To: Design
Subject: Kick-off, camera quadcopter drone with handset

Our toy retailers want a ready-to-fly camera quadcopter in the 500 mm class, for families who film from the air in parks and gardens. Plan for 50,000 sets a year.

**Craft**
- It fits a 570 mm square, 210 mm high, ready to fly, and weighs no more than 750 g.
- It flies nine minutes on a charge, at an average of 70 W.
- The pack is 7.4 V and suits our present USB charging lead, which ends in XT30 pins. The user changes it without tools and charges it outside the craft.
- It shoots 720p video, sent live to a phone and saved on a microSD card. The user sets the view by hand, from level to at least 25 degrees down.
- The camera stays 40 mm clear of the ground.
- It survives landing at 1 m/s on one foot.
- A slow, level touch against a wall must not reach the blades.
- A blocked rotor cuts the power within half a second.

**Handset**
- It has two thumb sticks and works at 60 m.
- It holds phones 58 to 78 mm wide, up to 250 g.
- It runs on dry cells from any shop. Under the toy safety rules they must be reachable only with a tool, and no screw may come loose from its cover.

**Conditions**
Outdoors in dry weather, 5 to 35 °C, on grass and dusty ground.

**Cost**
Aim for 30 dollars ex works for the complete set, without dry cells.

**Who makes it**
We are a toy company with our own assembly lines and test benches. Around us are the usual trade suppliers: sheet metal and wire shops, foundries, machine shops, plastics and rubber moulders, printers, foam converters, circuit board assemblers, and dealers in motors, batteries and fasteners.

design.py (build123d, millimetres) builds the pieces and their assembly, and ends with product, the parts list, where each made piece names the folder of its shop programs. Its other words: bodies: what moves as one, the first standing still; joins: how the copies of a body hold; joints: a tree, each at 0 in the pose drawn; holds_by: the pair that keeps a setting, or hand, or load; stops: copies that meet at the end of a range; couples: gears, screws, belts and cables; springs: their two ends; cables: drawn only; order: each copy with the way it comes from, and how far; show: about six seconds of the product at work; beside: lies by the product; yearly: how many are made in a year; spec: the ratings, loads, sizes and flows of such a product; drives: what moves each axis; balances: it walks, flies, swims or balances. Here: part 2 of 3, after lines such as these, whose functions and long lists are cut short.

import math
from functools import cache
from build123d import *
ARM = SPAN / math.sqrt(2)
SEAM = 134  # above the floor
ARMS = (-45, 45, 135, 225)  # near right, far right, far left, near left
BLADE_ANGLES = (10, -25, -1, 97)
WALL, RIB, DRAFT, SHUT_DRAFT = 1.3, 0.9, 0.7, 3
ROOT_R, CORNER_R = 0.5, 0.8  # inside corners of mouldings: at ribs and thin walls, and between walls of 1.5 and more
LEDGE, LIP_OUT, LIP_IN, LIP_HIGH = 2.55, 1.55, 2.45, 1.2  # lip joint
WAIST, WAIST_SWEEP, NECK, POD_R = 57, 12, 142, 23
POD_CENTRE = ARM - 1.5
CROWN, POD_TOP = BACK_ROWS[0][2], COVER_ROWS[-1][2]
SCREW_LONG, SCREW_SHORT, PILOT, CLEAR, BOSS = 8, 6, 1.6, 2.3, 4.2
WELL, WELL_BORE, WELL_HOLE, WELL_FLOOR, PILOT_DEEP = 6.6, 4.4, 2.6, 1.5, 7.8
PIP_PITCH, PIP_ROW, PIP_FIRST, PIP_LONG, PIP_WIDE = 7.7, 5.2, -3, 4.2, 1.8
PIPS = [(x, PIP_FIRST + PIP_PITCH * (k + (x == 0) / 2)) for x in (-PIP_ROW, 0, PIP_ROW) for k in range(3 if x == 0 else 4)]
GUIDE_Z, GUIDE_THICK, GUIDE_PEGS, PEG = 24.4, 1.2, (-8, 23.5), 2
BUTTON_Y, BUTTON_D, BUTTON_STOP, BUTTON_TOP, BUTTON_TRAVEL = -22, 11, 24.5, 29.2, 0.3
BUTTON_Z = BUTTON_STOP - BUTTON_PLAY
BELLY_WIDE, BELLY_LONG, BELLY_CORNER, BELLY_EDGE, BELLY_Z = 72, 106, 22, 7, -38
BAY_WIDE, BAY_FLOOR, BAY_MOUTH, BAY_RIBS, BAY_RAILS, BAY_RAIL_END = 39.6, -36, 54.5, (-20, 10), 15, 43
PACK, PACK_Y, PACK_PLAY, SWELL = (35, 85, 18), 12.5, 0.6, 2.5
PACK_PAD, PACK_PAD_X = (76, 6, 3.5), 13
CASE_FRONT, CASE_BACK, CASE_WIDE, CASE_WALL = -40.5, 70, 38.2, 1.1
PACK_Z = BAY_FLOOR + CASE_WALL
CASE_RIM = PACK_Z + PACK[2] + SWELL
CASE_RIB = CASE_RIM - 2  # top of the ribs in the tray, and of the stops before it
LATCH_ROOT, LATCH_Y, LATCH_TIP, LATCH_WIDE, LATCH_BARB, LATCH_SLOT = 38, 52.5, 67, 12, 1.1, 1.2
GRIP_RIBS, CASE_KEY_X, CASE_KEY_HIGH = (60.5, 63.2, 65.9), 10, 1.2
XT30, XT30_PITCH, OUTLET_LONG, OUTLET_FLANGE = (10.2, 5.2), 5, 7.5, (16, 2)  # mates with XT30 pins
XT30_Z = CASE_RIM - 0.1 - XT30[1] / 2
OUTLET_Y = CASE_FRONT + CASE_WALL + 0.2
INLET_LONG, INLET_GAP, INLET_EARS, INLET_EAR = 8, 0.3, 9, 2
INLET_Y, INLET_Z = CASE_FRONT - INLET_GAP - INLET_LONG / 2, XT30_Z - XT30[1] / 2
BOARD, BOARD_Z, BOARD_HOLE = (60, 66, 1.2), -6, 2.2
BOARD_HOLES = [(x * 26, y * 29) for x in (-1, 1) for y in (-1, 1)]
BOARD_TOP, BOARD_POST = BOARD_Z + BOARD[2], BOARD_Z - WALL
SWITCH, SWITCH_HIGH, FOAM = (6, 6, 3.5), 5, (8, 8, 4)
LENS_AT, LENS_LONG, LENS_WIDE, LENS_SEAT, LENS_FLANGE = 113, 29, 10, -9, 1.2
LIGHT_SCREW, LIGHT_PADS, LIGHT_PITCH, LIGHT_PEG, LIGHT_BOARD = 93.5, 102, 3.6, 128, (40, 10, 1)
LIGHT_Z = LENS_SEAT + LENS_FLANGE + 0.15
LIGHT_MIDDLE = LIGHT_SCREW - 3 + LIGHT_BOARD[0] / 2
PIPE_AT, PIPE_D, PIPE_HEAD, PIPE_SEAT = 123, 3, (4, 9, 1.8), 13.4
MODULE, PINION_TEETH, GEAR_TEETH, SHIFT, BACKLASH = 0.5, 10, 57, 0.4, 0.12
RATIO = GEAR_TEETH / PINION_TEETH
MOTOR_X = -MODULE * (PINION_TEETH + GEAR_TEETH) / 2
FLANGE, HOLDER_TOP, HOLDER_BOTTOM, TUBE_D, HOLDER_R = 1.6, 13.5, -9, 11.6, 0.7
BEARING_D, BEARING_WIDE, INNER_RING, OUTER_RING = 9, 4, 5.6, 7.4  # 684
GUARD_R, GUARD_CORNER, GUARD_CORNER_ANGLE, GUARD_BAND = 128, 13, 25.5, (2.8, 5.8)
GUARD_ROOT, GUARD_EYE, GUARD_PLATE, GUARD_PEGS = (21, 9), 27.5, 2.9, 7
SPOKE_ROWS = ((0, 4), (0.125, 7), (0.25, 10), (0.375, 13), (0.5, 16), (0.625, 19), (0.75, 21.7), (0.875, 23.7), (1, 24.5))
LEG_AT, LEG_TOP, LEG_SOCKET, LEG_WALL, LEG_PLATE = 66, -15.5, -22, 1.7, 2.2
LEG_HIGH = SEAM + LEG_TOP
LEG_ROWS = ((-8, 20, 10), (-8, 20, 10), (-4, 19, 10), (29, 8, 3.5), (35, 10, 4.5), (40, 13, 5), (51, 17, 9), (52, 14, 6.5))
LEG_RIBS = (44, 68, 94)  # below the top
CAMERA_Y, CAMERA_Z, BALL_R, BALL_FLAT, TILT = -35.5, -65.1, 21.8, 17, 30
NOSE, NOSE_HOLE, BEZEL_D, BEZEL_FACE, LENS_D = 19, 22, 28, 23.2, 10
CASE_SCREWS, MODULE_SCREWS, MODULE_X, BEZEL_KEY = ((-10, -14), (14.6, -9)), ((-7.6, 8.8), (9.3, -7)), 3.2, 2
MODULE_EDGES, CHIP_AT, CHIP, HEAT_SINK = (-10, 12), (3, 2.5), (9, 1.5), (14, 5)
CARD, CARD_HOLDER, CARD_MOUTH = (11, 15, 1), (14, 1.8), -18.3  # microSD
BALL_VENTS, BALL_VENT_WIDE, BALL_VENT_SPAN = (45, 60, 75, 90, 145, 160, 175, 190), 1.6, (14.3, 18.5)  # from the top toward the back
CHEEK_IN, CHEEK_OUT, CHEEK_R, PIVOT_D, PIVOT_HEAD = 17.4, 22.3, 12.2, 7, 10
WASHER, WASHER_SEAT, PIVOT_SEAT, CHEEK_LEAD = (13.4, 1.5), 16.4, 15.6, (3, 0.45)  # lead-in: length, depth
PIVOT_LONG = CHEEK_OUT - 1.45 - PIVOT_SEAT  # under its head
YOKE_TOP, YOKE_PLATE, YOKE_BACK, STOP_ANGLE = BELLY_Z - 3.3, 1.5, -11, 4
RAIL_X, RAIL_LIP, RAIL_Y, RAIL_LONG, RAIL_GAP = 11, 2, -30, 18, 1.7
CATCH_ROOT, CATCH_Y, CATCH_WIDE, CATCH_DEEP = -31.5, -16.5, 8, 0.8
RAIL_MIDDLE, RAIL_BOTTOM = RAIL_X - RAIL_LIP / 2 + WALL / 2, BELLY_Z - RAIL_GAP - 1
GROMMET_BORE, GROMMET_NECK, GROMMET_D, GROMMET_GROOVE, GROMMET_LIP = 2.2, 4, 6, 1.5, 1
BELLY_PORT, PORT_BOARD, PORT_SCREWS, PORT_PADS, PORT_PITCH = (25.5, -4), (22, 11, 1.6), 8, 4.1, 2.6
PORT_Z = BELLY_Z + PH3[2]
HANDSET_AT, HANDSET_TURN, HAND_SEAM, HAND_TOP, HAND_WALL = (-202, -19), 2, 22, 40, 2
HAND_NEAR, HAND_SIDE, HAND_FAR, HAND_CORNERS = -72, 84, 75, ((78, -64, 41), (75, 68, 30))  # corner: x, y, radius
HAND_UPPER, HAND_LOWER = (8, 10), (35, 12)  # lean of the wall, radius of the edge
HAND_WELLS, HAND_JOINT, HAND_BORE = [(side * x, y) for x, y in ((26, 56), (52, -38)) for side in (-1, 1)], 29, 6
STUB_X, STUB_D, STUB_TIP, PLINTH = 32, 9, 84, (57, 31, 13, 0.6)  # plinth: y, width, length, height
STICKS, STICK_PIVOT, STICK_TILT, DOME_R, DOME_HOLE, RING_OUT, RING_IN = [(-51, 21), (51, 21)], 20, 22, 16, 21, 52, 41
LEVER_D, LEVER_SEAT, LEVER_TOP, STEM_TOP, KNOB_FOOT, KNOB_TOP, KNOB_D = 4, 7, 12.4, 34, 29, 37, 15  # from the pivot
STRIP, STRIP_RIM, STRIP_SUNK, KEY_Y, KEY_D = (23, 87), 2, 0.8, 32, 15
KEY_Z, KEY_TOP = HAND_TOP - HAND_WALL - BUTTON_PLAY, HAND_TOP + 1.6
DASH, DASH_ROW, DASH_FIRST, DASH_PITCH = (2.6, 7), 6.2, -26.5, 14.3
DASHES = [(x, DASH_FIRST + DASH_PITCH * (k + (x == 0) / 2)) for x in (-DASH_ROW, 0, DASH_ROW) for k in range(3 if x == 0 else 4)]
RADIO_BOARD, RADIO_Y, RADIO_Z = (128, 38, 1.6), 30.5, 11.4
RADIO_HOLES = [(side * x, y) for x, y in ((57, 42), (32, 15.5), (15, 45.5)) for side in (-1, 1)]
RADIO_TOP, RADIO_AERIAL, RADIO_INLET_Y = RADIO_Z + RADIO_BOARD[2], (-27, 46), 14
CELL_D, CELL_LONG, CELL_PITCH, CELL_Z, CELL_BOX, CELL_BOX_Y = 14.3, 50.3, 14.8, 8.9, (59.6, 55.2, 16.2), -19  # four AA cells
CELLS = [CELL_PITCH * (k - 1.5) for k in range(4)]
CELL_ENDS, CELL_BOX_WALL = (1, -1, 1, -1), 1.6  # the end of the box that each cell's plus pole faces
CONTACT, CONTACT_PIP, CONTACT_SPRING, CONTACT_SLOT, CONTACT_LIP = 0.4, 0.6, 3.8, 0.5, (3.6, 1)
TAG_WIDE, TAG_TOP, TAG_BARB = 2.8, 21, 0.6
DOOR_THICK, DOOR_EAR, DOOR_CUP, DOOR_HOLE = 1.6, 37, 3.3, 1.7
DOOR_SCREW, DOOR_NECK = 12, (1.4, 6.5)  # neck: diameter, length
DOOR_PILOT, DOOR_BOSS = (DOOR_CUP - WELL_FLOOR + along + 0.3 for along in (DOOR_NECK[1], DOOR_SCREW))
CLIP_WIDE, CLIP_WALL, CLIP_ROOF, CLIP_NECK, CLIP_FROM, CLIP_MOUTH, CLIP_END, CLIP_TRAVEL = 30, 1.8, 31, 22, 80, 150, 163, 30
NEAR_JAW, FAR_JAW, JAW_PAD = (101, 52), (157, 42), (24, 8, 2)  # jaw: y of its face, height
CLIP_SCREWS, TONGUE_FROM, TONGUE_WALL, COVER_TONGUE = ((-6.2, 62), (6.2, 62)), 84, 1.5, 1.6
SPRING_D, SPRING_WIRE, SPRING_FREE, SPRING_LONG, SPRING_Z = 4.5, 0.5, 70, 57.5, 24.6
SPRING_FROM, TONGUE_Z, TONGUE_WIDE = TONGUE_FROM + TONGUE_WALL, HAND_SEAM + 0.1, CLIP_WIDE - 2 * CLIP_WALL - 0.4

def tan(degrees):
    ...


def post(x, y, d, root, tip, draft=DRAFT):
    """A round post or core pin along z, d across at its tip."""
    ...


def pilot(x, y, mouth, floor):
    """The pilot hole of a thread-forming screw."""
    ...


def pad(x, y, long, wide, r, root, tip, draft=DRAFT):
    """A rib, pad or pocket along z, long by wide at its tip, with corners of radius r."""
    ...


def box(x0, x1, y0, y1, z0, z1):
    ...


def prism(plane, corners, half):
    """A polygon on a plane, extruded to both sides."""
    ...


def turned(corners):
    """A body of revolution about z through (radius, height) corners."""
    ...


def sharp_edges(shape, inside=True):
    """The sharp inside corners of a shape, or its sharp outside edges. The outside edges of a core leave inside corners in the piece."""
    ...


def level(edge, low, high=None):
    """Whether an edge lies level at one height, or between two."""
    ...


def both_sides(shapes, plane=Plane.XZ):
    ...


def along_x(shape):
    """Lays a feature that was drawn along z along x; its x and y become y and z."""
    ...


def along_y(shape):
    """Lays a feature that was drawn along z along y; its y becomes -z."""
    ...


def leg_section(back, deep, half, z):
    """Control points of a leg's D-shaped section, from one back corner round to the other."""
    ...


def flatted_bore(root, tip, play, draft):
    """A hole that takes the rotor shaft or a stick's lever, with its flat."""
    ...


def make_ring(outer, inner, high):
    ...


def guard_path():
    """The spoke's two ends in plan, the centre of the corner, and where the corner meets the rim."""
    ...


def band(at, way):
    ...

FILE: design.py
def make_guard():
    start, end, centre, rim = guard_path()
    way, top = (end - start).normalized(), Vector(0, 0, SPOKE_ROWS[-1][1])
    spoke = Solid.make_loft([band(start + (end - start) * share + Vector(0, 0, z), way) for share, z in SPOKE_ROWS])
    corner = Solid.revolve(Face(band(end + top, way)), (end - centre).get_angle(rim - centre), Axis(centre, (0, 0, -1)))
    arc = Solid.revolve(Face(band(rim + top, Vector(rim.Y, -rim.X))), 2 * GUARD_CORNER_ANGLE, Axis((0, 0, 0), (0, 0, -1)))
    pod = POD_CENTRE - ARM
    waist, inner = SPOKE_ROWS[0][1], POD_R + 0.1
    with BuildPart() as guard:
        add(turned([(inner + 0.1, 0), (inner + 2.6, 0), (inner + 2.8, waist), (inner + 2.3, 2 * waist), (inner + 0.1, 2 * waist), (inner, waist)]).translate((pod, 0, 0)))
        add(prism(Plane.YZ, [(-13, 0), (13, 0), (13.2, waist), (12, 2 * waist), (-12, 2 * waist), (-13.2, waist)], 15).translate((25, 0, 0)), mode=Mode.INTERSECT)
        add([*both_sides([spoke, corner]), arc])
        add(pad(GUARD_EYE - 2, 0, 11, 7, 7, 0, GUARD_PLATE, 0).cut(post(pod, 0, 2 * inner + 1, -1, 9, 0)))
        add(both_sides([box(16, 22, GUARD_PEGS - 1.3, GUARD_PEGS + 1.3, 0, GUARD_PLATE)]))  # pegs
        add([post(GUARD_EYE, 0, CLEAR, -1, GUARD_PLATE + 1, 0), box(pod + POD_R - 1, pod + POD_R + 0.7, -1.6, 1.6, 0, 1.4)], mode=Mode.SUBTRACT)
    return guard.part


def leg_net(wall):
    step = LEG_HIGH / (len(LEG_ROWS) - 1)
    return [leg_section(back - bool(wall), deep + bool(wall) - 1.15 * wall, half - wall, -k * step) for k, (back, deep, half) in enumerate(LEG_ROWS)]


def leg_body(wall=0.0):
    net = leg_net(wall)
    caps = [Face(Wire([Edge.make_bezier(*ring), Edge.make_line(ring[-1], ring[0])])) for ring in (net[0], net[-1])]
    return Solid(Shell([Face.make_bezier_surface(net), Face.make_bezier_surface([[ring[0], ring[-1]] for ring in net]), *caps])).fix()


def leg_web(depth, thick, back):
    """A level web across the channel, drafted from its back edge."""
    grow = 40 * tan(1)
    return prism(Plane.XZ, [(back - 8, thick / 2 - depth), (back - 8, -thick / 2 - depth), (back + 32, -thick / 2 - grow - depth), (back + 32, thick / 2 + grow - depth)], 15)


def make_leg():
    edge = Edge.make_bezier(*(ring[0] for ring in leg_net(0)))
    back_at = lambda depth: edge.trim(0, 1).geom_adaptor().Value(depth / LEG_HIGH).X()
    with BuildPart() as channel:  # open toward the belly
        add(leg_body(LEG_WALL))
        add([leg_web(0, 2 * LEG_PLATE - 2 * 16 * tan(1), -8), leg_web(LEG_HIGH, 3.6, back_at(LEG_HIGH)), *(leg_web(depth, RIB, back_at(depth)) for depth in LEG_RIBS)], mode=Mode.SUBTRACT)
    with BuildPart() as leg:
        add(leg_body())
        add(channel.part, mode=Mode.SUBTRACT)
        heel = LEG_ROWS[-1][0] + 1
        add(prism(Plane.XZ, [(heel, -LEG_HIGH), (heel + 20, -LEG_HIGH), (heel + 20, 20 * tan(1.5) - LEG_HIGH)], 15), mode=Mode.SUBTRACT)
        add(post(0, 0, CLEAR, 1, -LEG_PLATE - 1, 0), mode=Mode.SUBTRACT)
    return leg.part


# ---- Lights, button and boards


def lens_boat(wall):
    """The lens hangs deeper inboard, as the arm does."""
    with BuildPart() as boat:
        add(pad(0, 0, LENS_LONG - 2 * wall - 0.4, LENS_WIDE - 2 * wall - 0.4, LENS_WIDE, LENS_FLANGE, -11, 1))
        split(bisect_by=Plane((0, 0, wall - 7.2), z_dir=(-tan(7), 0, 1)))
        fillet(boat.faces().sort_by(Axis.Z)[0].edges(), 3 - wall)
    return boat.part.solid()


def make_light_lens():
    with BuildPart() as lens:
        add([lens_boat(0), pad(0, 0, LENS_LONG + 3.4, LENS_WIDE + 3, LENS_WIDE, LENS_FLANGE, 0, 0)])
        add(lens_boat(1.2), mode=Mode.SUBTRACT)
        add(post(LIGHT_PEG - LENS_AT, 0, 1.4, LENS_FLANGE, LENS_FLANGE + 1.6, 1))
    return lens.part


def light_board_holes():
    """x and diameter: the screw, the window under the light pipe, and the lens's peg."""
    return [(a - LIGHT_MIDDLE, d) for a, d in ((LIGHT_SCREW, BOARD_HOLE), (PIPE_AT, PIPE_D), (LIGHT_PEG, 1.6))]


def make_light_board():
    with BuildPart() as board:
        with BuildSketch():
            RectangleRounded(*LIGHT_BOARD[:2], 1)
            for x, d in light_board_holes():
                with Locations((x, 0)):
                    Circle(d / 2, mode=Mode.SUBTRACT)
        extrude(amount=LIGHT_BOARD[2])
    return board.part


def make_light_pipe():
    with BuildPart() as pipe:
        add(pad(0, 0, PIPE_HEAD[0], PIPE_HEAD[1] - 0.7, PIPE_HEAD[0], 0, PIPE_HEAD[2], 0))
        fillet(pipe.faces().sort_by(Axis.Z)[-1].edges(), 1)
        r = PIPE_D / 2 - 0.04
        add(turned([(0, 0), (r, 0), (r, -3), (r - 0.3, LIGHT_Z + 2 - PIPE_SEAT), (0, LIGHT_Z + 2 - PIPE_SEAT)]))
    return pipe.part


def make_level_guide():
    # Its eleven dashes glow together, by as many of the flight board's four lamps as the charge allows
    with BuildPart() as guide:
        add(pad(0, sum(GUIDE_PEGS) / 2, 2 * PIP_ROW + 5, GUIDE_PEGS[1] - GUIDE_PEGS[0] + 6, 4, 0, GUIDE_THICK, 0))
        add([pad(x, y, PIP_WIDE, PIP_LONG, PIP_WIDE, GUIDE_THICK, CROWN - GUIDE_Z - 0.0015 * y * y, 1) for x, y in PIPS])
        add([post(0, GUIDE_PEGS[0], PEG + 0.08, -1, GUIDE_THICK + 1, 0), pad(0, GUIDE_PEGS[1], PEG + 0.08, PEG + 0.8, PEG, -1, GUIDE_THICK + 1, 0)], mode=Mode.SUBTRACT)
    return guide.part


def push_button(d, top, foot):
    """Along z from the top of its flange."""
    r = d / 2
    with BuildPart() as button:
        add(turned([(0, top), (r - 2.2, top), (r - 2, top - 0.3), (r - 1.4, top - 0.3), (r - 1.2, top), (r - 0.5, top), (r - 0.1, top - 0.5), (r, 0), (r + 1.4, 0),
                    (r + 1.4, -1.1), (r - 1.2, -1.1), (r - 1.35, top - 1.4), (0, top - 1.4)]))
        add([pad(0, 0, 4.4, 1, 0, top - 1.4, foot, 0.5), pad(0, 0, 1, 4.4, 0, top - 1.4, foot, 0.5)])  # stem
    return button.part


def make_power_button():
    return push_button(BUTTON_D, BUTTON_TOP - BUTTON_Z, BOARD_TOP + SWITCH_HIGH - BUTTON_Z)


def make_flight_board():
    with BuildPart() as board:
        with BuildSketch():
            RectangleRounded(*BOARD[:2], 3)
            with Locations(*BOARD_HOLES):
                Circle(BOARD_HOLE / 2, mode=Mode.SUBTRACT)
        extrude(amount=BOARD[2])
    return board.part


def make_port_board():
    with BuildPart() as board:
        with BuildSketch():
            RectangleRounded(*PORT_BOARD[:2], 1)
            with GridLocations(2 * PORT_SCREWS, 0, 2, 1):
                Circle(BOARD_HOLE / 2, mode=Mode.SUBTRACT)
        extrude(amount=PORT_BOARD[2])
    return board.part


def make_foam():
    with BuildPart() as foam:
        add(pad(0, 0, *FOAM[:2], 1, 0, FOAM[2], 0))
    return foam.part


def plug_body(size, top, tight=0.0):
    """A plug's housing, with its key."""
    wide, deep = size[0] / 2 - 0.6 + tight, size[1] / 2 - 0.6 + tight
    return box(-wide, wide, -deep, deep, 1.5, top).fuse(box(-0.6, 0.6, 0, size[1] / 2, 1.5, top))


def make_socket(size):
    with BuildPart() as socket:
        add(pad(0, 0, *size[:2], 0, 0, size[2], 0))
        add(plug_body(size, size[3]), mode=Mode.SUBTRACT)
    return socket.part


def make_plug(size):
    with BuildPart() as plug:
        add([plug_body(size, size[3], 0.02), pad(0, 0, *size[:2], 0, size[3] - 1, size[3], 0)])
    return plug.part


def make_switch():
    with BuildPart() as switch:
        add(pad(0, 0, *SWITCH[:2], 0, 0, SWITCH[2], 0))
        add(post(0, 0, 3.5, 1.5 - BUTTON_TRAVEL, SWITCH[2], 0), mode=Mode.SUBTRACT)
    return switch.part


def make_plunger():
    with BuildPart() as plunger:
        add(post(0, 0, 3.4, 1.5, SWITCH_HIGH, 0))
    return plunger.part


# ---- Battery cartridge


def case_block(wall):
    """The solid tray; with a wall, the room inside it."""
    with BuildPart() as block:
        add(pad(0, (CASE_FRONT + CASE_BACK) / 2, CASE_WIDE - 2 * wall, CASE_BACK - CASE_FRONT - 2 * wall - 0.6, 2.2 - wall, CASE_RIM, BAY_FLOOR + wall, 0.8))
        fillet(block.faces().sort_by(Axis.Z)[0].edges(), ROOT_R + CASE_WALL - wall)
    return block.part.solid()


def socket_notch():
    return pad(0, CASE_FRONT, XT30[0] + 0.2, 4, 0, CASE_RIM + 1, INLET_Z, SHUT_DRAFT)


def make_battery_tray():
    """Its hollow back end stands out of the bay as a grip."""
    wall_y, cradle_x, cradle_y = PACK[1] / 2 + PACK_PLAY + RIB / 2, OUTLET_FLANGE[0] / 2 - 1.2, OUTLET_Y + OUTLET_FLANGE[1] + 0.1
    with BuildPart() as room:
        add(pad(0, (CASE_FRONT + CASE_BACK) / 2, CASE_WIDE - 2 * CASE_WALL, CASE_BACK - CASE_FRONT - 2 * CASE_WALL - 0.6, 2.2 - CASE_WALL, CASE_RIM, PACK_Z, 0.8))
        # walls before and behind the pack, and a cradle that takes the socket's flange and body
        walls = [pad(cradle_x - RIB / 2 + CASE_WIDE / 4, PACK_Y + end * wall_y, CASE_WIDE / 2, RIB, 0, PACK_Z, CASE_RIB, 0.5) for end in (-1, 1)]
        cradle = pad(cradle_x, (cradle_y + PACK_Y - wall_y) / 2, RIB, PACK_Y - wall_y - cradle_y, 0, PACK_Z, CASE_RIB, 0.5)
        add([*both_sides([*walls, cradle], Plane.YZ), pad(0, CASE_FRONT + 4, RIB, 6, 0, PACK_Z, INLET_Z, 0.5)], mode=Mode.SUBTRACT)
        fillet(sharp_edges(room.part, False).filter_by(lambda corner: not level(corner, INLET_Z, CASE_RIM)), ROOT_R)
    with BuildPart() as tray:
        add(case_block(0))
        add(room.part, mode=Mode.SUBTRACT)
        add([pad(0, y, 2 * LATCH_WIDE, 1, 1, BAY_FLOOR, BAY_FLOOR - 0.8, 10) for y in GRIP_RIBS])
        add(socket_notch(), mode=Mode.SUBTRACT)
    return tray.part


def make_battery_lid():
    wide, long, y = CASE_WIDE + 0.5, CASE_BACK - CASE_FRONT - 0.1, (CASE_FRONT + CASE_BACK) / 2
    with BuildPart() as lid:
        add(pad(0, y, wide, long, 2.4, 0, CASE_WALL, 2))
        # tongues that locate it in the tray, before and behind the pack
        add(both_sides([*(pad(wide / 2 - CASE_WALL - 0.6, end, 1, 6, 0, 0, -1.6) for end in (CASE_FRONT + 5.5, CASE_BACK - 5.5)),
                        pad(13, CASE_FRONT + CASE_WALL + 0.65, 6, 1, 0, 0, -1.6)], Plane.YZ))
        add(pad(CASE_KEY_X, CASE_FRONT + 7, 1.1, 12, 1, CASE_WALL, CASE_WALL + CASE_KEY_HIGH, 2))  # the mouth takes it one way up only
        # the latch: a tongue with a barb that leads in at 20 degrees, and ribs for the thumb
        with BuildSketch():
            with Locations((0, LATCH_ROOT)):
                Rectangle(LATCH_WIDE + 2 * LATCH_SLOT, LATCH_TIP - LATCH_ROOT + LATCH_SLOT, align=(Align.CENTER, Align.MIN))
                Rectangle(LATCH_WIDE, LATCH_TIP - LATCH_ROOT, align=(Align.CENTER, Align.MIN), mode=Mode.SUBTRACT)
        extrude(amount=CASE_WALL, mode=Mode.SUBTRACT)
        crest = CASE_WALL + LATCH_BARB
        add(prism(Plane.YZ, [(LATCH_Y, CASE_WALL), (LATCH_Y, crest), (LATCH_Y - 1, crest), (LATCH_Y - 1 - LATCH_BARB / tan(20), CASE_WALL)], LATCH_WIDE / 2 - 1.5))
        add([pad(0, rib, LATCH_WIDE - 1.5, 1, 1, CASE_WALL, CASE_WALL + 1.8, 5) for rib in GRIP_RIBS])
    return lid.part


def make_battery_pack():
    with BuildPart() as pack:
        add(pad(0, PACK_Y, *PACK[:2], 0, PACK_Z, PACK_Z + PACK[2], 0))
        fillet(pack.edges().filter_by(Axis.Y), 2.5)
    return pack.part


def make_pack_pad():
    long, wide, thick = PACK_PAD
    with BuildPart() as foam:
        add(pad(0, 0, wide, long, 1, 0, thick, 0))
    return foam.part


def xt30_poles(d, root, tip, draft=0):
    return [along_y(post(side * XT30_PITCH / 2, -XT30_Z, d, root, tip, draft)) for side in (-1, 1)]


def make_pack_socket():
    with BuildPart() as outlet:
        add([box(-wide / 2, wide / 2, y, y + long, INLET_Z, INLET_Z + XT30[1]) for y, (wide, long) in ((CASE_FRONT, (XT30[0], OUTLET_LONG)), (OUTLET_Y, OUTLET_FLANGE))])
        add([*xt30_poles(2, CASE_FRONT, CASE_FRONT + 6), *xt30_poles(2, CASE_FRONT, CASE_FRONT + 0.6, 45)], mode=Mode.SUBTRACT)
    return outlet.part


def make_bay_connector():
    face = INLET_Y + INLET_LONG / 2
    with BuildPart() as inlet:
        add([pad(0, INLET_Y, XT30[0], INLET_LONG, 0, INLET_Z, INLET_Z + XT30[1], 0), pad(0, INLET_Y, 2 * INLET_EARS + 5, 5, 5, INLET_Z, INLET_Z + INLET_EAR, 0)])
        add([*xt30_poles(2, face, face + 5), *xt30_poles(2 - 1.6 * tan(30), face + 5, face + 5.8, 30)])
        add([post(side * INLET_EARS, INLET_Y, BOARD_HOLE, INLET_Z - 1, INLET_Z + 3, 0) for side in (-1, 1)], mode=Mode.SUBTRACT)
    return inlet.part


# ---- Camera


def sector(first, last, inner, outer, half):
    """Between two angles from the top of the ball toward its back."""
    at = lambda r, angle: (r * math.sin(math.radians(angle)), r * math.cos(math.radians(angle)))
    return prism(Plane.YZ, [at(inner, first), at(inner, last), at(outer, last), at(outer, first)], half)


def ball(wall):
    """The right half of the ball, with its flat side."""
    with BuildPart() as part:
        with BuildSketch(Plane.XY):
            Circle(BALL_R - wall)
            Rectangle(BALL_FLAT - wall, 2 * BALL_R, align=(Align.MIN, Align.MIN), mode=Mode.INTERSECT)
        revolve(axis=Axis.X)
    return part.part.solid().rotate(Axis.X, 70)


def nose_bore():
    """Takes the bezel's neck and the flange behind it."""
    r = NOSE_HOLE / 2
    return along_y(turned([(0, -BEZEL_FACE), (r, -BEZEL_FACE), (r, 2.2 - NOSE), (r + 1.3, 2.4 - NOSE), (r + 1.3, 4.2 - NOSE), (0, 4.2 - NOSE)]))


def ball_notches():
    """The slot for the tilt stop, and the notches for the grommet and for the bezel's key."""
    return [sector(-STOP_ANGLE, TILT + STOP_ANGLE, BALL_R - 4, BALL_R + 4, 1.8), along_y(post(0, 0, GROMMET_NECK, BALL_R - 3, BALL_R + 1, 0)),
            box(-BEZEL_KEY / 2 - 0.05, BEZEL_KEY / 2 + 0.05, -NOSE, 3 - NOSE, 1 - NOSE_HOLE / 2, -NOSE_HOLE / 2 - 1.2)]


def card_slit():
    """Under the ball, beside the seam."""
    return along_x(pad(0, -BALL_R, CARD[0] + 1, 10, 0, 0, MODULE_X - 1, SHUT_DRAFT))


def camera_pockets(with_wells):
    """The seats of washer and pivot, the vents and the screw wells."""
    seats = [along_x(post(0, 0, d, BALL_FLAT + 1, floor, 0)) for d, floor in ((WASHER[0] + 0.4, WASHER_SEAT), (PIVOT_D + 0.2, PIVOT_SEAT))]
    inner, outer = BALL_VENT_SPAN
    vent = along_x(pad(0, (inner + outer) / 2, BALL_VENT_WIDE - 0.4, outer - inner - 0.4, BALL_VENT_WIDE, BALL_FLAT + 1, 8, SHUT_DRAFT)).cut(ball(WALL + 0.2))
    return seats + [vent.rotate(Axis.X, -turn) for turn in BALL_VENTS] + [along_x(post(y, z, WELL_BORE, BALL_R, WELL_FLOOR)) for y, z in CASE_SCREWS if with_wells]


def camera_half(with_wells):
    with BuildPart() as room:
        add(ball(WALL))
        add([along_x(post(0, 0, d, BALL_FLAT, x)) for d, x in ((WASHER[0] + 2.6, WASHER_SEAT - WALL), (PIVOT_D + 2.6, PIVOT_SEAT - WALL), (BOSS, PIVOT_SEAT - 5.5))], mode=Mode.SUBTRACT)
        for y, z in CASE_SCREWS:
            r, d = math.hypot(y, z), WELL if with_wells else BOSS
            add(along_x(pad(r + 2, 0, d + 4, d, d, BALL_FLAT, 0).rotate(Axis.Z, math.degrees(math.atan2(z, y)))), mode=Mode.SUBTRACT)
        if not with_wells:
            add([along_x(post(y, z, BOSS, BALL_FLAT, MODULE_X)) for y, z in MODULE_SCREWS], mode=Mode.SUBTRACT)
        fillet(sharp_edges(room.part, False).filter_by(lambda corner: corner.center().X > 0.1), ROOT_R)
    with BuildPart() as half:
        add([ball(0), along_y(turned([(0, -NOSE), (NOSE_HOLE / 2, -NOSE), (BEZEL_D / 2 - 0.4, 0.2 - NOSE), (BEZEL_D / 2 + 1.2, 5 - NOSE), (0, 5 - NOSE)])) & box(0, 30, -30, 30, -30, 30)])
        add([room.part, nose_bore(), *camera_pockets(with_wells)], mode=Mode.SUBTRACT)
        add(ball_notches(), mode=Mode.SUBTRACT)
        add(along_x(pilot(0, 0, BALL_FLAT, PIVOT_SEAT - 6)), mode=Mode.SUBTRACT)
        add([along_x(post(y, z, CLEAR, -1, WELL_FLOOR + 1, 0) if with_wells else pilot(y, z, -1, PILOT_DEEP)) for y, z in CASE_SCREWS], mode=Mode.SUBTRACT)
        if not with_wells:
            add([card_slit(), *(along_x(pilot(y, z, MODULE_X - 1, MODULE_X + 11)) for y, z in MODULE_SCREWS)], mode=Mode.SUBTRACT)
    return half.part


def make_camera_right():
    return camera_half(False)


def make_camera_left():
    with BuildPart() as half:
        add(camera_half(True).mirror(Plane.YZ))
    return half.part


def make_bezel():
    """Along z from the centre of the ball."""
    r, neck, lens = BEZEL_D / 2, NOSE_HOLE / 2 - 0.03, LENS_D / 2
    with BuildPart() as bezel:
        with BuildSketch(Plane.XZ) as section:
            Polygon((lens - 0.6, BEZEL_FACE - 1), (lens + 1, BEZEL_FACE), (r - 0.15, BEZEL_FACE - 0.5), (r, NOSE + 0.05), (neck, NOSE + 0.05), (neck, NOSE - 2.45),
                    (neck + 1.1, NOSE - 2.5), (neck + 1.1, NOSE - 3.6), (neck - 1.2, NOSE - 3.6), (neck - 1.3, BEZEL_FACE - 1.7), (lens + 1.3, BEZEL_FACE - 1.5),
                    (lens + 1.2, BEZEL_FACE - 6), (lens + 0.3, BEZEL_FACE - 6), (lens + 0.04, BEZEL_FACE - 4.6), (lens + 0.04, BEZEL_FACE - 1.8), (lens - 0.6, BEZEL_FACE - 1.8), align=None)
            fillet(section.vertices().sort_by_distance((r, BEZEL_FACE, 0))[0], 2)
        revolve(axis=Axis.Z)
        add(box(-BEZEL_KEY / 2, BEZEL_KEY / 2, 0.5 - neck, -neck - 1, NOSE - 3, NOSE + 0.5))  # keeps the sensor upright
    return bezel.part


def make_lens_module():
    front = BEZEL_FACE - 1.8
    with BuildPart() as module:
        add([post(0, 0, LENS_D, front, front - 6, 0), pad(0, 0, 10.5, 10.5, 0.5, front - 6, front - 8, 0)])
        add(post(0, 0, 4, front, front - 0.6, 60), mode=Mode.SUBTRACT)
    return module.part


def make_camera_board():
    face, (size, high) = MODULE_X - 1, CARD_HOLDER
    with BuildPart() as board:
        add([box(face, MODULE_X, *MODULE_EDGES, *MODULE_EDGES), box(face, MODULE_X, -size / 2, size / 2, CARD_MOUTH, 0)])
        add(along_x(pad(*CHIP_AT, CHIP[0], CHIP[0], 0, MODULE_X, MODULE_X + CHIP[1], 0)))
        # a push-push holder for the card, open toward the slit
        add(along_x(pad(0, CARD_MOUTH + size / 2, size, size, 0, face, face - high, 0)))
        add(along_x(pad(0, CARD_MOUTH + CARD[1] / 2 - 2, CARD[0] + 0.2, CARD[1], 0, face - 0.3, face - 0.4 - CARD[2], 0)), mode=Mode.SUBTRACT)
        add([along_x(post(y, z, BOARD_HOLE, MODULE_X - 2, MODULE_X + 1, 0)) for y, z in MODULE_SCREWS], mode=Mode.SUBTRACT)
    return board.part


def make_heat_sink():
    size, high = HEAT_SINK
    with BuildPart() as sink:
        Box(size, size, high, align=(Align.CENTER, Align.CENTER, Align.MIN))
        with BuildSketch(Plane.XY.offset(1)):
            with GridLocations(2.2, 0, 6, 1):
                Rectangle(1.4, size)
        extrude(amount=high, mode=Mode.SUBTRACT)
    return sink.part


def make_camera_yoke():
    top, rail_y, back = YOKE_TOP - CAMERA_Z, RAIL_Y - CAMERA_Y, YOKE_BACK - CAMERA_Y
    under, belly_z, catch = top - YOKE_PLATE, BELLY_Z - CAMERA_Z, CATCH_Y - CAMERA_Y + 0.2
    with BuildPart() as cheek:
        with BuildSketch(Plane.XZ):
            with BuildLine():
                RadiusArc((0, -CHEEK_OUT), (CHEEK_OUT, 0), -CHEEK_OUT)
                Polyline((CHEEK_OUT, 0), (CHEEK_OUT - 0.5, top), (0, top), (0, -CHEEK_OUT))
            make_face()
        revolve(axis=Axis.Z)
        with BuildSketch(Plane.YZ):
            Circle(CHEEK_R)
            Polygon((-CHEEK_R, 0), (CHEEK_R, 0), (CHEEK_R + 0.4, top), (-CHEEK_R - 0.4, top), align=None)
        extrude(amount=CHEEK_OUT + 1, mode=Mode.INTERSECT)
        split(bisect_by=Plane((CHEEK_IN, 0, 0), z_dir=(1, 0, tan(0.6))))
        lead_long, lead_deep = CHEEK_LEAD  # it squeezes the washer as the ball goes in
        split(bisect_by=Plane((CHEEK_IN + lead_deep + CHEEK_R * tan(0.6), 0, -CHEEK_R), z_dir=(lead_long, 0, lead_deep + lead_long * tan(0.6))))
        add([along_x(post(0, 0, PIVOT_D + 0.25, CHEEK_OUT + 1, CHEEK_IN - 1, 0)), along_x(post(0, 0, PIVOT_HEAD + 1, CHEEK_OUT + 1, CHEEK_OUT - 1.6, 0))], mode=Mode.SUBTRACT)
    web, flange = RAIL_X - RAIL_LIP - 0.25, RAIL_X - 0.15
    runner = prism(Plane.XZ, [(web - 1.2, top), (web, top), (web, belly_z - RAIL_GAP + 0.05), (flange, belly_z - RAIL_GAP + 0.05), (flange, belly_z - 0.2), (web - 1.15, belly_z - 0.2)], RAIL_LONG / 2)
    with BuildPart() as yoke:
        add(pad(0, (back - CHEEK_R - 0.4) / 2, 2 * CHEEK_IN + 0.2, back + CHEEK_R + 0.4, 0, under, top, 0))
        add(both_sides([cheek.part, runner.translate((0, rail_y - 0.05, 0))], Plane.YZ))
        add(sector(-STOP_ANGLE + 0.1, STOP_ANGLE - 0.1, BALL_R - 2.5, under + 0.5, 1.4))  # tilt stop
        # a sprung tongue, whose barb is so low that a pull can't lever it off the belly's teeth
        with BuildSketch(Plane.XY.offset(under)):
            with Locations((0, back)), GridLocations(CATCH_WIDE + 1.2, 0, 2, 1):
                Rectangle(1.2, 2 * (YOKE_BACK - CATCH_ROOT))
        extrude(amount=YOKE_PLATE, mode=Mode.SUBTRACT)
        crest = RAIL_BOTTOM + CATCH_DEEP - CAMERA_Z
        add(prism(Plane.YZ, [(catch, top), (catch + 1 + (crest - top) / tan(25), top), (catch + 1, crest), (catch, crest)], CATCH_WIDE / 2 - 0.5))
    return yoke.part


def make_pivot():
    """Along z from its seat in the ball. Its screw draws it onto that seat, and its head stays clear of the cheek."""
    head, top = PIVOT_LONG, CHEEK_OUT - 0.3 - PIVOT_SEAT
    with BuildPart() as pivot:
        add(turned([(CLEAR / 2, 0), (PIVOT_D / 2 - 0.3, 0), (PIVOT_D / 2, 0.3), (PIVOT_D / 2, head), (PIVOT_HEAD / 2, head), (PIVOT_HEAD / 2 - 0.05, top),
                    (WELL_BORE / 2, top), (WELL_BORE / 2 - 0.1, 1.2), (CLEAR / 2, 1.2)]))
    return pivot.part


def make_grommet():
    """Along z from the inner edge of its groove."""
    bore, neck, rim, top = GROMMET_BORE / 2, GROMMET_NECK / 2, GROMMET_D / 2, GROMMET_GROOVE + GROMMET_LIP
    with BuildPart() as grommet:
        with BuildSketch(Plane.XZ) as section:
            Polygon((bore, -GROMMET_LIP), (rim, -GROMMET_LIP), (rim, 0), (neck, 0), (neck, GROMMET_GROOVE), (rim, GROMMET_GROOVE), (rim, top), (bore, top), align=None)
            fillet(section.vertices().group_by(Axis.Y)[0] + section.vertices().group_by(Axis.Y)[-1], 0.6)
        revolve(axis=Axis.Z)
    return grommet.part


def make_friction_washer():
    """Self-adhesive closed-cell foam, stuck into its seat in the ball and squeezed by a third by the cheek."""
    return make_ring(WASHER[0], PIVOT_D + 0.2, WASHER[1])


# ---- Handset


@cache
def handset_arcs():
    """The eight arcs of the case's seam."""
    (near_x, near_y, near_r), (far_x, far_y, far_r) = HAND_CORNERS
    with BuildSketch() as outline:
        with BuildLine():
            ThreePointArc((-near_x, near_y), (0, HAND_NEAR), (near_x, near_y))
            ThreePointArc((-far_x, far_y), (0, HAND_FAR), (far_x, far_y))
            for side in (-1, 1):
                ThreePointArc((side * near_x, near_y), (side * HAND_SIDE, 0), (side * far_x, far_y))
        make_face()
        fillet(outline.vertices().group_by(Axis.Y)[0], near_r)
        fillet(outline.vertices().group_by(Axis.Y)[-1], far_r)
    return outline.sketch.edges()


def inside_arc(arc, share, inset, z):
    return arc @ share + (arc.arc_center - arc @ share).normalized() * inset + Vector(0, 0, z)


def handset_outline(inset, z=HAND_SEAM):
    return Wire([Edge.make_three_point_arc(*(inside_arc(arc, share, inset, z) for share in (0, 0.5, 1))) for arc in handset_arcs()])


@cache
def handset_half(side, wall=0.0):
    """The solid case above (1) or below (-1) its seam: one section runs round all arcs. With a wall, the room inside it."""
    (lean, edge), high = (HAND_UPPER, HAND_TOP - HAND_SEAM) if side > 0 else (HAND_LOWER, HAND_SEAM)
    slant = math.cos(math.radians(lean))
    centre = Vector((high - edge) * tan(lean) + edge / slant, high - edge)
    section = [Vector(wall / slant, 0), *(centre + Vector(wall - edge, 0).rotate(Axis.Z, -turn) for turn in (lean, 45, 90))]
    section = [(corner.X, HAND_SEAM + side * corner.Y) for corner in section]
    faces = [Face(handset_outline(*section[k])) for k in (0, -1)]
    for arc in handset_arcs():
        foot, *curve = (inside_arc(arc, 0, *corner) for corner in section)
        first, last = arc @ 0 - arc.arc_center, arc @ 1 - arc.arc_center
        faces += [Face.revolve(line, first.get_angle(last), Axis(arc.arc_center, first.cross(last))) for line in (Edge.make_line(foot, curve[0]), Edge.make_three_point_arc(*curve))]
    return Solid(Shell(faces)).fix()


def stubs(side, wall=0.0):
    """The halves of the two aerial stubs."""
    room = box(-60, 60, 0, 100, HAND_SEAM, HAND_SEAM + 20 * side)
    return [(along_y(post(x, -HAND_SEAM, STUB_D - 2 * wall, HAND_FAR - 11 - wall, STUB_TIP - wall, 6)) & room).solid() for x in (-STUB_X, STUB_X)]

def strip_outline(grow):
    """The white rim of the centre strip, with its collar round the key."""
    with BuildSketch() as strip:
        SlotOverall(STRIP[1] + 2 * grow, STRIP[0] + 2 * grow, rotation=90)
        SlotOverall(STRIP[1] - 2 * (STRIP_RIM + grow), STRIP[0] - 2 * (STRIP_RIM + grow), rotation=90, mode=Mode.SUBTRACT)
        with Locations((0, KEY_Y)):
            Circle(STRIP[0] / 2 - 0.5 + grow)
            Circle(KEY_D / 2 + 0.4 - grow, mode=Mode.SUBTRACT)
    return strip.sketch


def dishes(wall=0.0):
    """The hollows round the sticks; with a wall, the plastic under them."""
    rim, hole, lip = RING_IN / 2 + 1.3 + wall, DOME_HOLE / 2, STICK_PIVOT + DOME_R - 1.4 - wall
    dish = turned([(0, lip), (hole, lip), (rim, HAND_TOP - 1.1 - wall), (rim + 0.1, HAND_TOP + 1), (0, HAND_TOP + 1)])
    return [dish.translate(stick) for stick in STICKS]


def clip_notch():
    return pad(0, HAND_FAR - 1, CLIP_NECK + 0.4, 10, 0, HAND_SEAM, CLIP_ROOF + 0.2, SHUT_DRAFT)


def make_handset_top():
    y, wide, long, high = PLINTH
    with BuildPart() as room:
        add([handset_half(1, HAND_WALL), *stubs(1, HAND_WALL), Solid.extrude(Face(handset_outline(1)), (0, 0, LIP_HIGH + 0.3))])
        add([*dishes(1.8), *(post(x, y, BOSS, HAND_TOP, HAND_JOINT) for x, y in HAND_WELLS)], mode=Mode.SUBTRACT)
    with BuildPart() as top:
        add([handset_half(1), *stubs(1), pad(0, y, wide, long, 2, HAND_TOP - 1, HAND_TOP + high, 20)])
        add([post(x, y, RING_OUT + 0.6, HAND_TOP - 6, HAND_TOP, 10) for x, y in STICKS])
        add([room.part, *dishes(), clip_notch()], mode=Mode.SUBTRACT)
        with BuildSketch(Plane.XY.offset(HAND_TOP - STRIP_SUNK)):
            add(strip_outline(0.1))
            with Locations((STRIP[0] / 2, 0)):
                Rectangle(1.2, 3.2)  # room for the trim's gate mark
        extrude(amount=STRIP_SUNK, mode=Mode.SUBTRACT)
        add([post(x, y, DOME_HOLE, STICK_PIVOT + 8, HAND_TOP, 0) for x, y in STICKS], mode=Mode.SUBTRACT)
        add([pad(x, y, DASH[0] + 0.3, DASH[1] + 0.3, DASH[0], HAND_TOP - 3, HAND_TOP + 1, 1) for x, y in DASHES], mode=Mode.SUBTRACT)
        add([post(0, KEY_Y, KEY_D + 0.5, HAND_TOP - 3, HAND_TOP + 1), *(pilot(x, y, HAND_JOINT - 1, HAND_TOP - HAND_WALL) for x, y in HAND_WELLS)], mode=Mode.SUBTRACT)
    return top.part


def door_plate(grow, draft):
    with BuildPart() as plate:
        add([pad(0, CELL_BOX_Y, CELL_BOX[0] + 3 + 2 * grow, CELL_BOX[1] + 3 + 2 * grow, 2 + grow, 0, DOOR_THICK, draft),
             pad(0, CELL_BOX_Y, 2 * DOOR_EAR + 9 + 2 * grow, 9 + 2 * grow, 9, 0, DOOR_THICK, draft)])
        fillet(plate.faces().sort_by(Axis.Z)[-1].edges(), ROOT_R)
        add([post(side * DOOR_EAR, CELL_BOX_Y, WELL + 2 * grow, 0, DOOR_CUP, 2) for side in (-1, 1)])
    return plate.part.solid()


def handset_pockets():
    """What is sunk into the handset from below."""
    wide, long, high = CELL_BOX
    with BuildPart() as cells:
        add(pad(0, CELL_BOX_Y, wide, long, 0, 0, high, 0.55))
        fillet(cells.faces().sort_by(Axis.Z)[-1].edges().filter_by(Axis.Y), CORNER_R)  # its ends stay square, for the contacts
        add([pad(x + CELL_PITCH / 2, CELL_BOX_Y, 1.1, long - 20, 0, high, high - 3, 0.55) for x in CELLS[:3]], mode=Mode.SUBTRACT)
        fillet([edge for roots in cells.faces().sort_by(Axis.Z)[-1].inner_wires() for edge in roots.edges()], ROOT_R)
        ribs = [(-1, 0), (1, -CELL_PITCH), (1, CELL_PITCH), *((end, side * 2 * CELL_PITCH) for end in (-1, 1) for side in (-1, 1))]
        add([pad(x, CELL_BOX_Y + end * long / 2, 1, 2, 0, high, DOOR_THICK + 1, 0.55) for end, x in ribs], mode=Mode.SUBTRACT)
        # a lip on each rib makes slots for the edges of the contacts
        lip_y = long / 2 - CONTACT_SLOT - CONTACT_LIP[1] / 2 - (high - DOOR_THICK - 1) * tan(0.55)
        add([pad(x, CELL_BOX_Y + end * lip_y, *CONTACT_LIP, 0, high, DOOR_THICK + 1, 0.55) for end, x in ribs], mode=Mode.SUBTRACT)
    nail = pad(0, CELL_BOX_Y - long / 2 - 1.5, 10, 2.4, 1, 0, 1, 2)
    # a door screw runs out of its pilot into a counterbore before its thread meets the door
    screws = [hole for x in (-DOOR_EAR, DOOR_EAR) for hole in (post(x, CELL_BOX_Y, CLEAR, DOOR_CUP - 1, DOOR_PILOT), pilot(x, CELL_BOX_Y, DOOR_PILOT - 1, DOOR_BOSS))]
    return [cells.part, door_plate(0.2, 2), nail, *screws, *(post(x, y, HAND_BORE, -1, HAND_JOINT - WELL_FLOOR) for x, y in HAND_WELLS)]


def tag_slots():
    """Through the roof of the cell box, over each plus pole and over the last minus pole."""
    _, long, high = CELL_BOX
    return [pad(x, CELL_BOX_Y + end * (long / 2 - 0.6), TAG_WIDE + 0.6, 1.2, 0, high, high + 2, 0) for x, end in (*zip(CELLS, CELL_ENDS), (CELLS[-1], 1))]


def make_handset_bottom():
    wide, long, high = CELL_BOX
    with BuildPart() as room:
        add([handset_half(-1, HAND_WALL), *stubs(-1, HAND_WALL)])
        add([pad(0, CELL_BOX_Y, wide + 2 * CELL_BOX_WALL, long + 2 * CELL_BOX_WALL, CELL_BOX_WALL, 0, high + CELL_BOX_WALL, 0.55), pad(0, CELL_BOX_Y, wide + 6.6, long + 6.6, 3.6, 0, DOOR_THICK + 1.6, 2),
             pad(0, CELL_BOX_Y, 2 * DOOR_EAR + 12.6, 12.6, 12.6, 0, DOOR_THICK + 1.6, 2)], mode=Mode.SUBTRACT)
        add([pad(0, CELL_BOX_Y, 2 * DOOR_EAR + WELL + 3, WELL + 3, WELL + 3, 0, DOOR_CUP + 1.5), *(post(side * DOOR_EAR, CELL_BOX_Y, BOSS + 0.6, 0, DOOR_BOSS) for side in (-1, 1))], mode=Mode.SUBTRACT)
        add([*(post(x, y, BOSS, 0, RADIO_Z) for x, y in RADIO_HOLES), *(post(x, y, BOSS, 0, HAND_SEAM) for x, y in CLIP_SCREWS)], mode=Mode.SUBTRACT)
        add([post(x, y, HAND_BORE + 2.6, 0, HAND_JOINT) for x, y in HAND_WELLS], mode=Mode.SUBTRACT)
        fillet(sharp_edges(room.part, False).filter_by(lambda corner: corner.center().Z < CELL_BOX[2]), ROOT_R)
    with BuildPart() as lip:
        add(Solid.extrude(Face(handset_outline(1.25), [handset_outline(HAND_WALL + 0.2)]), (0, 0, LIP_HIGH)))
        add(box(-STUB_X - STUB_D, STUB_X + STUB_D, 0, 100, 0, HAND_TOP), mode=Mode.SUBTRACT)
    with BuildPart() as bottom:
        add([handset_half(-1), *stubs(-1)])
        add(room.part, mode=Mode.SUBTRACT)
        add([lip.part, *(post(x, y, HAND_BORE + 2.6, HAND_SEAM, HAND_JOINT) for x, y in HAND_WELLS)])
        add(handset_pockets(), mode=Mode.SUBTRACT)
        add([*(pilot(x, y, RADIO_Z + 1, RADIO_Z - 9) for x, y in RADIO_HOLES), *(pilot(x, y, HAND_SEAM + 1, HAND_SEAM - 12) for x, y in CLIP_SCREWS),
             *(post(x, y, CLEAR, HAND_JOINT - 2, HAND_JOINT + 1, 0) for x, y in HAND_WELLS), *tag_slots()], mode=Mode.SUBTRACT)
    return bottom.part


def make_battery_door():
    with BuildPart() as door:
        add(door_plate(0, 2))
        for side in (-1, 1):
            add([post(side * DOOR_EAR, CELL_BOX_Y, WELL_BORE, 0, DOOR_CUP - WELL_FLOOR), post(side * DOOR_EAR, CELL_BOX_Y, DOOR_HOLE, 0, DOOR_CUP, 0)], mode=Mode.SUBTRACT)
    return door.part


def make_cell():
    r = CELL_D / 2
    with BuildPart() as cell:
        add(turned([(0, 0), (r - 0.4, 0), (r, 0.5), (r, CELL_LONG - 1.7), (r - 0.4, CELL_LONG - 1.2), (2.55, CELL_LONG - 1.2), (2.55, CELL_LONG), (0, CELL_LONG)]))
    return cell.part


def make_contact(poles):
    """Faces +y, with a conical spring for each minus (-1) and a button for each plus (1). A barbed tag holds it, and keys a bridge to its place."""
    half, reach = len(poles) * CELL_PITCH / 2 - 0.7, CONTACT + CONTACT_SPRING
    shapes = {-1: turned([(4, CONTACT), (2, reach), (1.6, reach), (3.6, CONTACT)]), 1: turned([(2.4, CONTACT), (1.6, CONTACT + CONTACT_PIP), (0, CONTACT + CONTACT_PIP), (0, 0.6), (1.9, CONTACT)])}
    with BuildPart() as contact:
        add(box(-half, half, 0, CONTACT, 0.05 - CELL_D / 2, CELL_D / 2 - 0.05))
        add([along_y(shapes[pole]).translate((CELL_PITCH * (k - (len(poles) - 1) / 2), 0, 0)) for k, pole in enumerate(poles)])
        tag, ledge = CELL_PITCH * (poles.index(max(poles)) - (len(poles) - 1) / 2), CELL_BOX[2] + CELL_BOX_WALL + 0.1 - CELL_Z
        add(box(tag - TAG_WIDE / 2, tag + TAG_WIDE / 2, 0, CONTACT, 0, TAG_TOP - CELL_Z))
        add(prism(Plane.YZ.offset(tag), [(0, ledge), (-TAG_BARB, ledge), (0, ledge + 2)], TAG_WIDE / 4))
    return contact.part


def make_radio_board():
    with BuildPart() as board:
        with BuildSketch():
            RectangleRounded(*RADIO_BOARD[:2], 3)
            with Locations(*((x, y - RADIO_Y) for x, y in RADIO_HOLES)):
                Circle(BOARD_HOLE / 2, mode=Mode.SUBTRACT)
        extrude(amount=RADIO_BOARD[2])
    return board.part


def make_stick_unit():
    """About its pivot, with a potentiometer on two sides."""
    foot = RADIO_TOP - STICK_PIVOT
    with BuildPart() as unit:
        add([box(-8, 8, -8, 8, foot, 4), box(8, 11.4, -4.7, 4.7, foot, 3), box(-4.7, 4.7, 8, 11.4, foot, 3)])
        add([Solid.make_sphere(6.5), post(0, 0, 12, 0, 5, 0), along_x(post(0, 0, 2.06, -7.8, 7.8, 0))], mode=Mode.SUBTRACT)
    return unit.part


def make_stick_gimbal():
    with BuildPart() as gimbal:
        add([Solid.make_sphere(6.45) & box(-7, 7, -7, 7, -1.8, 1.8), along_x(post(0, 0, 2, -7.7, 7.7, 0))])
        add([Solid.make_sphere(4.8), along_y(post(0, 0, 2.06, -7, 7, 0))], mode=Mode.SUBTRACT)
    return gimbal.part


def make_stick_lever():
    with BuildPart() as lever:
        add([Solid.make_sphere(4.75), along_y(post(0, 0, 2, -6.2, 6.2, 0)), post(0, 0, LEVER_D + 1.6, 0, LEVER_SEAT, 0), flatted_bore(0, LEVER_TOP, 0, 0)])
    return lever.part


def make_stick_dome():
    skirt = Vector(0, DOME_R).rotate(Axis.Z, -65)
    with BuildPart() as dome:
        with BuildSketch(Plane.XZ):
            Circle(DOME_R)
            Circle(DOME_R - WALL, mode=Mode.SUBTRACT)
            Polygon((0, skirt.Y), (skirt.X - 0.3, skirt.Y), (skirt.X - 0.3, DOME_R), (0, DOME_R), align=None, mode=Mode.INTERSECT)
        revolve(axis=Axis.Z)
        add([post(0, 0, LEVER_D + 2.4, DOME_R - 1, LEVER_SEAT), post(0, 0, LEVER_D + 2.6, DOME_R - 1, KNOB_FOOT, 1), post(0, 0, LEVER_D - 0.1, KNOB_FOOT, STEM_TOP, 0.6)])
        # a push fit on the lever, with a lead-in
        add([flatted_bore(LEVER_SEAT - 1, LEVER_TOP + 0.2, -0.06, 0), flatted_bore(LEVER_SEAT, LEVER_SEAT + 0.4, -0.06, 30)], mode=Mode.SUBTRACT)
        add(post(0, 0, 1.8, LEVER_TOP, STEM_TOP - 1.2, 1.5), mode=Mode.SUBTRACT)
    return dome.part


def make_stick_knob():
    r, bore = KNOB_D / 2, LEVER_D / 2 + 0.03
    with BuildPart() as knob:
        add(turned([(bore + 0.3, KNOB_FOOT), (bore + 1.3, KNOB_FOOT), (bore + 1.55, KNOB_TOP - 4.4), (bore + 2.4, KNOB_TOP - 2.9), (r, KNOB_TOP - 2), (r - 0.1, KNOB_TOP), (r - 1.5, KNOB_TOP),
                    (1.7, KNOB_TOP - 1), (1.5, STEM_TOP + 0.1), (bore, STEM_TOP + 0.1), (bore, STEM_TOP - 2.8), (bore + 0.1, KNOB_FOOT + 0.4)]))
        with PolarLocations(r - 0.8, 12):
            add(box(-1.5, 1.5, -0.55, 0.55, KNOB_TOP - 0.6, KNOB_TOP + 1), mode=Mode.SUBTRACT)
    return knob.part


def make_stick_ring():
    out, inner = RING_OUT / 2, RING_IN / 2
    with BuildPart() as ring:
        with BuildSketch(Plane.XZ) as section:
            Polygon((inner, -0.9), (inner + 1.2, -0.9), (inner + 1.2, 0), (out, 0), (out - 0.1, 1.5), (inner + 0.1, 1.5), align=None)
            fillet(section.vertices().group_by(Axis.Y)[-1], 0.7)
        revolve(axis=Axis.Z)
    return ring.part


def make_strip_trim():
    with BuildPart() as trim:
        with BuildSketch():
            add(strip_outline(0))
        extrude(amount=STRIP_SUNK + 0.6)
    return trim.part


def make_dash_guide():
    with BuildPart() as guide:
        add(pad(0, DASH_FIRST + 1.5 * DASH_PITCH, 2 * DASH_ROW + 7, 3 * DASH_PITCH + DASH[1] + 4, 3, 0, -GUIDE_THICK, 0))
        add([pad(x, y, *DASH, DASH[0], 0, HAND_WALL + 0.1, 1) for x, y in DASHES])
    return guide.part


def make_handset_key():
    return push_button(KEY_D, KEY_TOP - KEY_Z, RADIO_TOP + SWITCH_HIGH - KEY_Z)


def clip_block(wide, first, last, top, root=HAND_SEAM):
    """A block of the phone clip, wide across and from first to last at its root."""
    shrink = 2 * (top - root) * tan(DRAFT)
    return pad(0, (first + last) / 2, wide - shrink, last - first - shrink, 0, root, top)


def near_jaw(wall):
    first, last, top = CLIP_FROM + wall, NEAR_JAW[0] - wall, NEAR_JAW[1] - wall
    lean = (top - HAND_SEAM) * tan(DRAFT)
    with BuildPart() as jaw:
        with BuildSketch(Plane.YZ) as side:
            Polygon((first, HAND_SEAM), (last, HAND_SEAM), (last - lean, top), (first + lean, top), align=None)
            fillet(side.vertices().sort_by_distance((first, top, 0))[0], 10 - wall)
        extrude(amount=CLIP_WIDE, both=True)
        add(clip_block(CLIP_WIDE - 2 * wall, first - 5, last + 5, top + 1), mode=Mode.INTERSECT)
    return jaw.part


def clip_core(solids):
    """A core of the clip, rounded at all its outside edges but those in the parting."""
    with BuildPart() as core:
        add(solids)
        fillet(sharp_edges(core.part, False).filter_by(lambda corner: not level(corner, HAND_SEAM, TONGUE_Z)), CORNER_R)
    return core.part.solid()


def clip_hollows():
    """Under the clip's neck and jaw, and the channel for the tongue."""
    return [clip_core([near_jaw(CLIP_WALL), clip_block(CLIP_WIDE - 2 * CLIP_WALL, CLIP_FROM + CLIP_WALL, CLIP_MOUTH + 2, CLIP_ROOF - CLIP_WALL)]),
            clip_core([clip_block(CLIP_NECK - 2 * CLIP_WALL, HAND_FAR - 5 + CLIP_WALL, CLIP_FROM, CLIP_ROOF - CLIP_WALL)])]


def past_mouth():
    return prism(Plane.YZ, [(CLIP_MOUTH, HAND_SEAM), (CLIP_END + 20, HAND_SEAM), (CLIP_END + 20, HAND_SEAM + 50), (CLIP_MOUTH - 50 * tan(SHUT_DRAFT), HAND_SEAM + 50)], 2 * CLIP_WIDE)


def make_clip_base():
    with BuildPart() as base:
        add([near_jaw(0), clip_block(CLIP_WIDE, CLIP_FROM, CLIP_MOUTH, CLIP_ROOF), clip_block(CLIP_NECK, CLIP_SCREWS[0][1] - 4, CLIP_FROM + 1, CLIP_ROOF)])
        # the screws sit between two cheeks, which carry the phone's weight into the case
        add(pad(0, HAND_FAR - 15, CLIP_NECK - 2 * CLIP_WALL - 0.2, 20, 0, CLIP_ROOF + 1, HAND_SEAM + CLIP_WALL), mode=Mode.SUBTRACT)
        fillet(sharp_edges(base.part), CORNER_R)
        add([*clip_hollows(), past_mouth(), *(post(x, y, CLEAR, HAND_SEAM, HAND_SEAM + CLIP_WALL, 0) for x, y in CLIP_SCREWS)], mode=Mode.SUBTRACT)
    return base.part


def far_jaw(wall):
    with BuildPart() as jaw:
        add(clip_block(CLIP_WIDE - 2 * wall, FAR_JAW[0] + wall, CLIP_END - wall, FAR_JAW[1] - wall, TONGUE_Z))
        fillet(jaw.faces().sort_by(Axis.Z)[-1].edges().filter_by(Axis.Y), 6 - wall)
    return jaw.part


def slider_hollows():
    """Under the far jaw, and three lanes for the stop pegs and the spring, whose lane runs on to take its free length and keeps a square seat."""
    lane, rib = SPRING_D + 0.5, 1.1
    side = TONGUE_WIDE / 2 - TONGUE_WALL - lane / 2 - rib
    block = lambda across, end: clip_block(across, SPRING_FROM - 0.03, end, SPRING_Z + lane / 2, TONGUE_Z)
    with BuildPart() as middle:
        add(block(lane, SPRING_FROM + SPRING_FREE))
        fillet(middle.faces().sort_by(Axis.Z)[-1].edges().filter_by(Axis.Y), CORNER_R)
    head = clip_core([far_jaw(TONGUE_WALL), clip_block(CLIP_WIDE - 2 * TONGUE_WALL, CLIP_MOUTH + TONGUE_WALL, CLIP_END - TONGUE_WALL, CLIP_ROOF - TONGUE_WALL, TONGUE_Z)])
    return [head, middle.part.solid(), *both_sides([clip_core([block(side, CLIP_MOUTH)]).translate((lane / 2 + rib + side / 2, 0, 0))], Plane.YZ)]


def make_clip_slider():
    with BuildPart() as tongue:
        add(clip_block(TONGUE_WIDE, TONGUE_FROM, CLIP_MOUTH + 1, CLIP_ROOF - CLIP_WALL - 0.2, TONGUE_Z))
        fillet(tongue.faces().sort_by(Axis.Z)[-1].edges().filter_by(Axis.Y), CORNER_R + TONGUE_WALL)
    with BuildPart() as slider:
        add([far_jaw(0), clip_block(CLIP_WIDE, CLIP_MOUTH, CLIP_END, CLIP_ROOF, TONGUE_Z)])
        fillet(sharp_edges(slider.part), CORNER_R)
        add(tongue.part)
        add(slider_hollows(), mode=Mode.SUBTRACT)
    return slider.part


def make_clip_cover():
    with BuildPart() as cover:
        add(pad(0, (CLIP_FROM + CLIP_MOUTH) / 2, CLIP_WIDE, CLIP_MOUTH - CLIP_FROM, 0, HAND_SEAM, HAND_SEAM - 1.5, 0))
        add(pad(0, CLIP_FROM + CLIP_WALL + 0.7, CLIP_WIDE - 2 * CLIP_WALL - 0.2, 1.2, 1.2, HAND_SEAM, HAND_SEAM + COVER_TONGUE))
        add(pad(0, SPRING_FROM + SPRING_LONG + 1.03, SPRING_D - 0.1, 2, 0, HAND_SEAM, SPRING_Z + SPRING_D / 2))
        fillet(cover.faces().sort_by(Axis.Z)[-1].edges().filter_by(Axis.Y), CORNER_R)
        add([pad(side * 7.5, SPRING_FROM + CLIP_TRAVEL + 2.03, 1.5, 4, 0, HAND_SEAM, HAND_SEAM + 2.8) for side in (-1, 1)])
    return cover.part


def make_clip_spring():
    return make_ring(SPRING_D, SPRING_D - 2 * SPRING_WIRE, SPRING_LONG)


def make_jaw_pad():
    with BuildPart() as foam:
        add(pad(0, 0, *JAW_PAD[:2], 2, 0, JAW_PAD[2], 0))
    return foam.part


# ---- Screws


def make_screw(long, head=3.8, high=1.66, point=1.6):
    """A pan head screw with a cross recess; the head bears on z = 0."""
    with BuildPart() as screw:
        add(turned([(0, -long), (0.2 if point > 1 else 0.76, -long), (1, point - long), (1, 0), (head / 2, 0), (head / 2, 0.5 * high), (0.33 * head, high), (0, high)]))
        add([pad(0, 0, 0.6, 0.5, 0, high, high - 1, 0).fuse(pad(0, 0, 1.8, 0.5, 0, high, high - 0.8, 0), pad(0, 0, 0.5, 1.8, 0, high, high - 0.8, 0))], mode=Mode.SUBTRACT)
    return screw.part


def make_captive_screw():
    """Its neck turns freely in the door, whose hole its thread can't pass unless it is screwed through."""
    neck, long = DOOR_NECK
    with BuildPart() as screw:
        add(make_screw(DOOR_SCREW, point=1.2))
        add(turned([(neck / 2, 0), (2, 0), (2, -long), (1, -long), (neck / 2, 0.3 - long)]), mode=Mode.SUBTRACT)
    return screw.part


def make_machine_screw(long):
    return make_screw(long, 4, 1.6, 0.24)


# ---- Places

FRAME = Pos(0, 0, SEAM)
FLIP = Rot(180, 0, 0)
ARM_AT = [FRAME * Rot(0, 0, turn) for turn in ARMS]
POD_AT = [arm * Pos(ARM, 0, 0) for arm in ARM_AT]
ROTOR_AT = [pod * Rot(0, 0, blade - turn) for pod, blade, turn in zip(POD_AT, BLADE_ANGLES, ARMS)]
MOTOR_AT = [pod * Pos(MOTOR_X, 0, 0) * Rot(0, 0, 180 / PINION_TEETH - (blade - turn - 180) * RATIO) for pod, blade, turn in zip(POD_AT, BLADE_ANGLES, ARMS)]
BEARING_Z = (HOLDER_BOTTOM, HOLDER_TOP - BEARING_WIDE)
ON_BOARD = FRAME * Pos(0, 0, BOARD_TOP)
CAMERA_AT = FRAME * Pos(0, CAMERA_Y, CAMERA_Z)
SIDES = [CAMERA_AT * Rot(0, 90 * side, 0) for side in (1, -1)]
BELLY_PORT_AT = FRAME * Pos(*BELLY_PORT, PORT_Z) * Rot(0, 0, 90) * FLIP
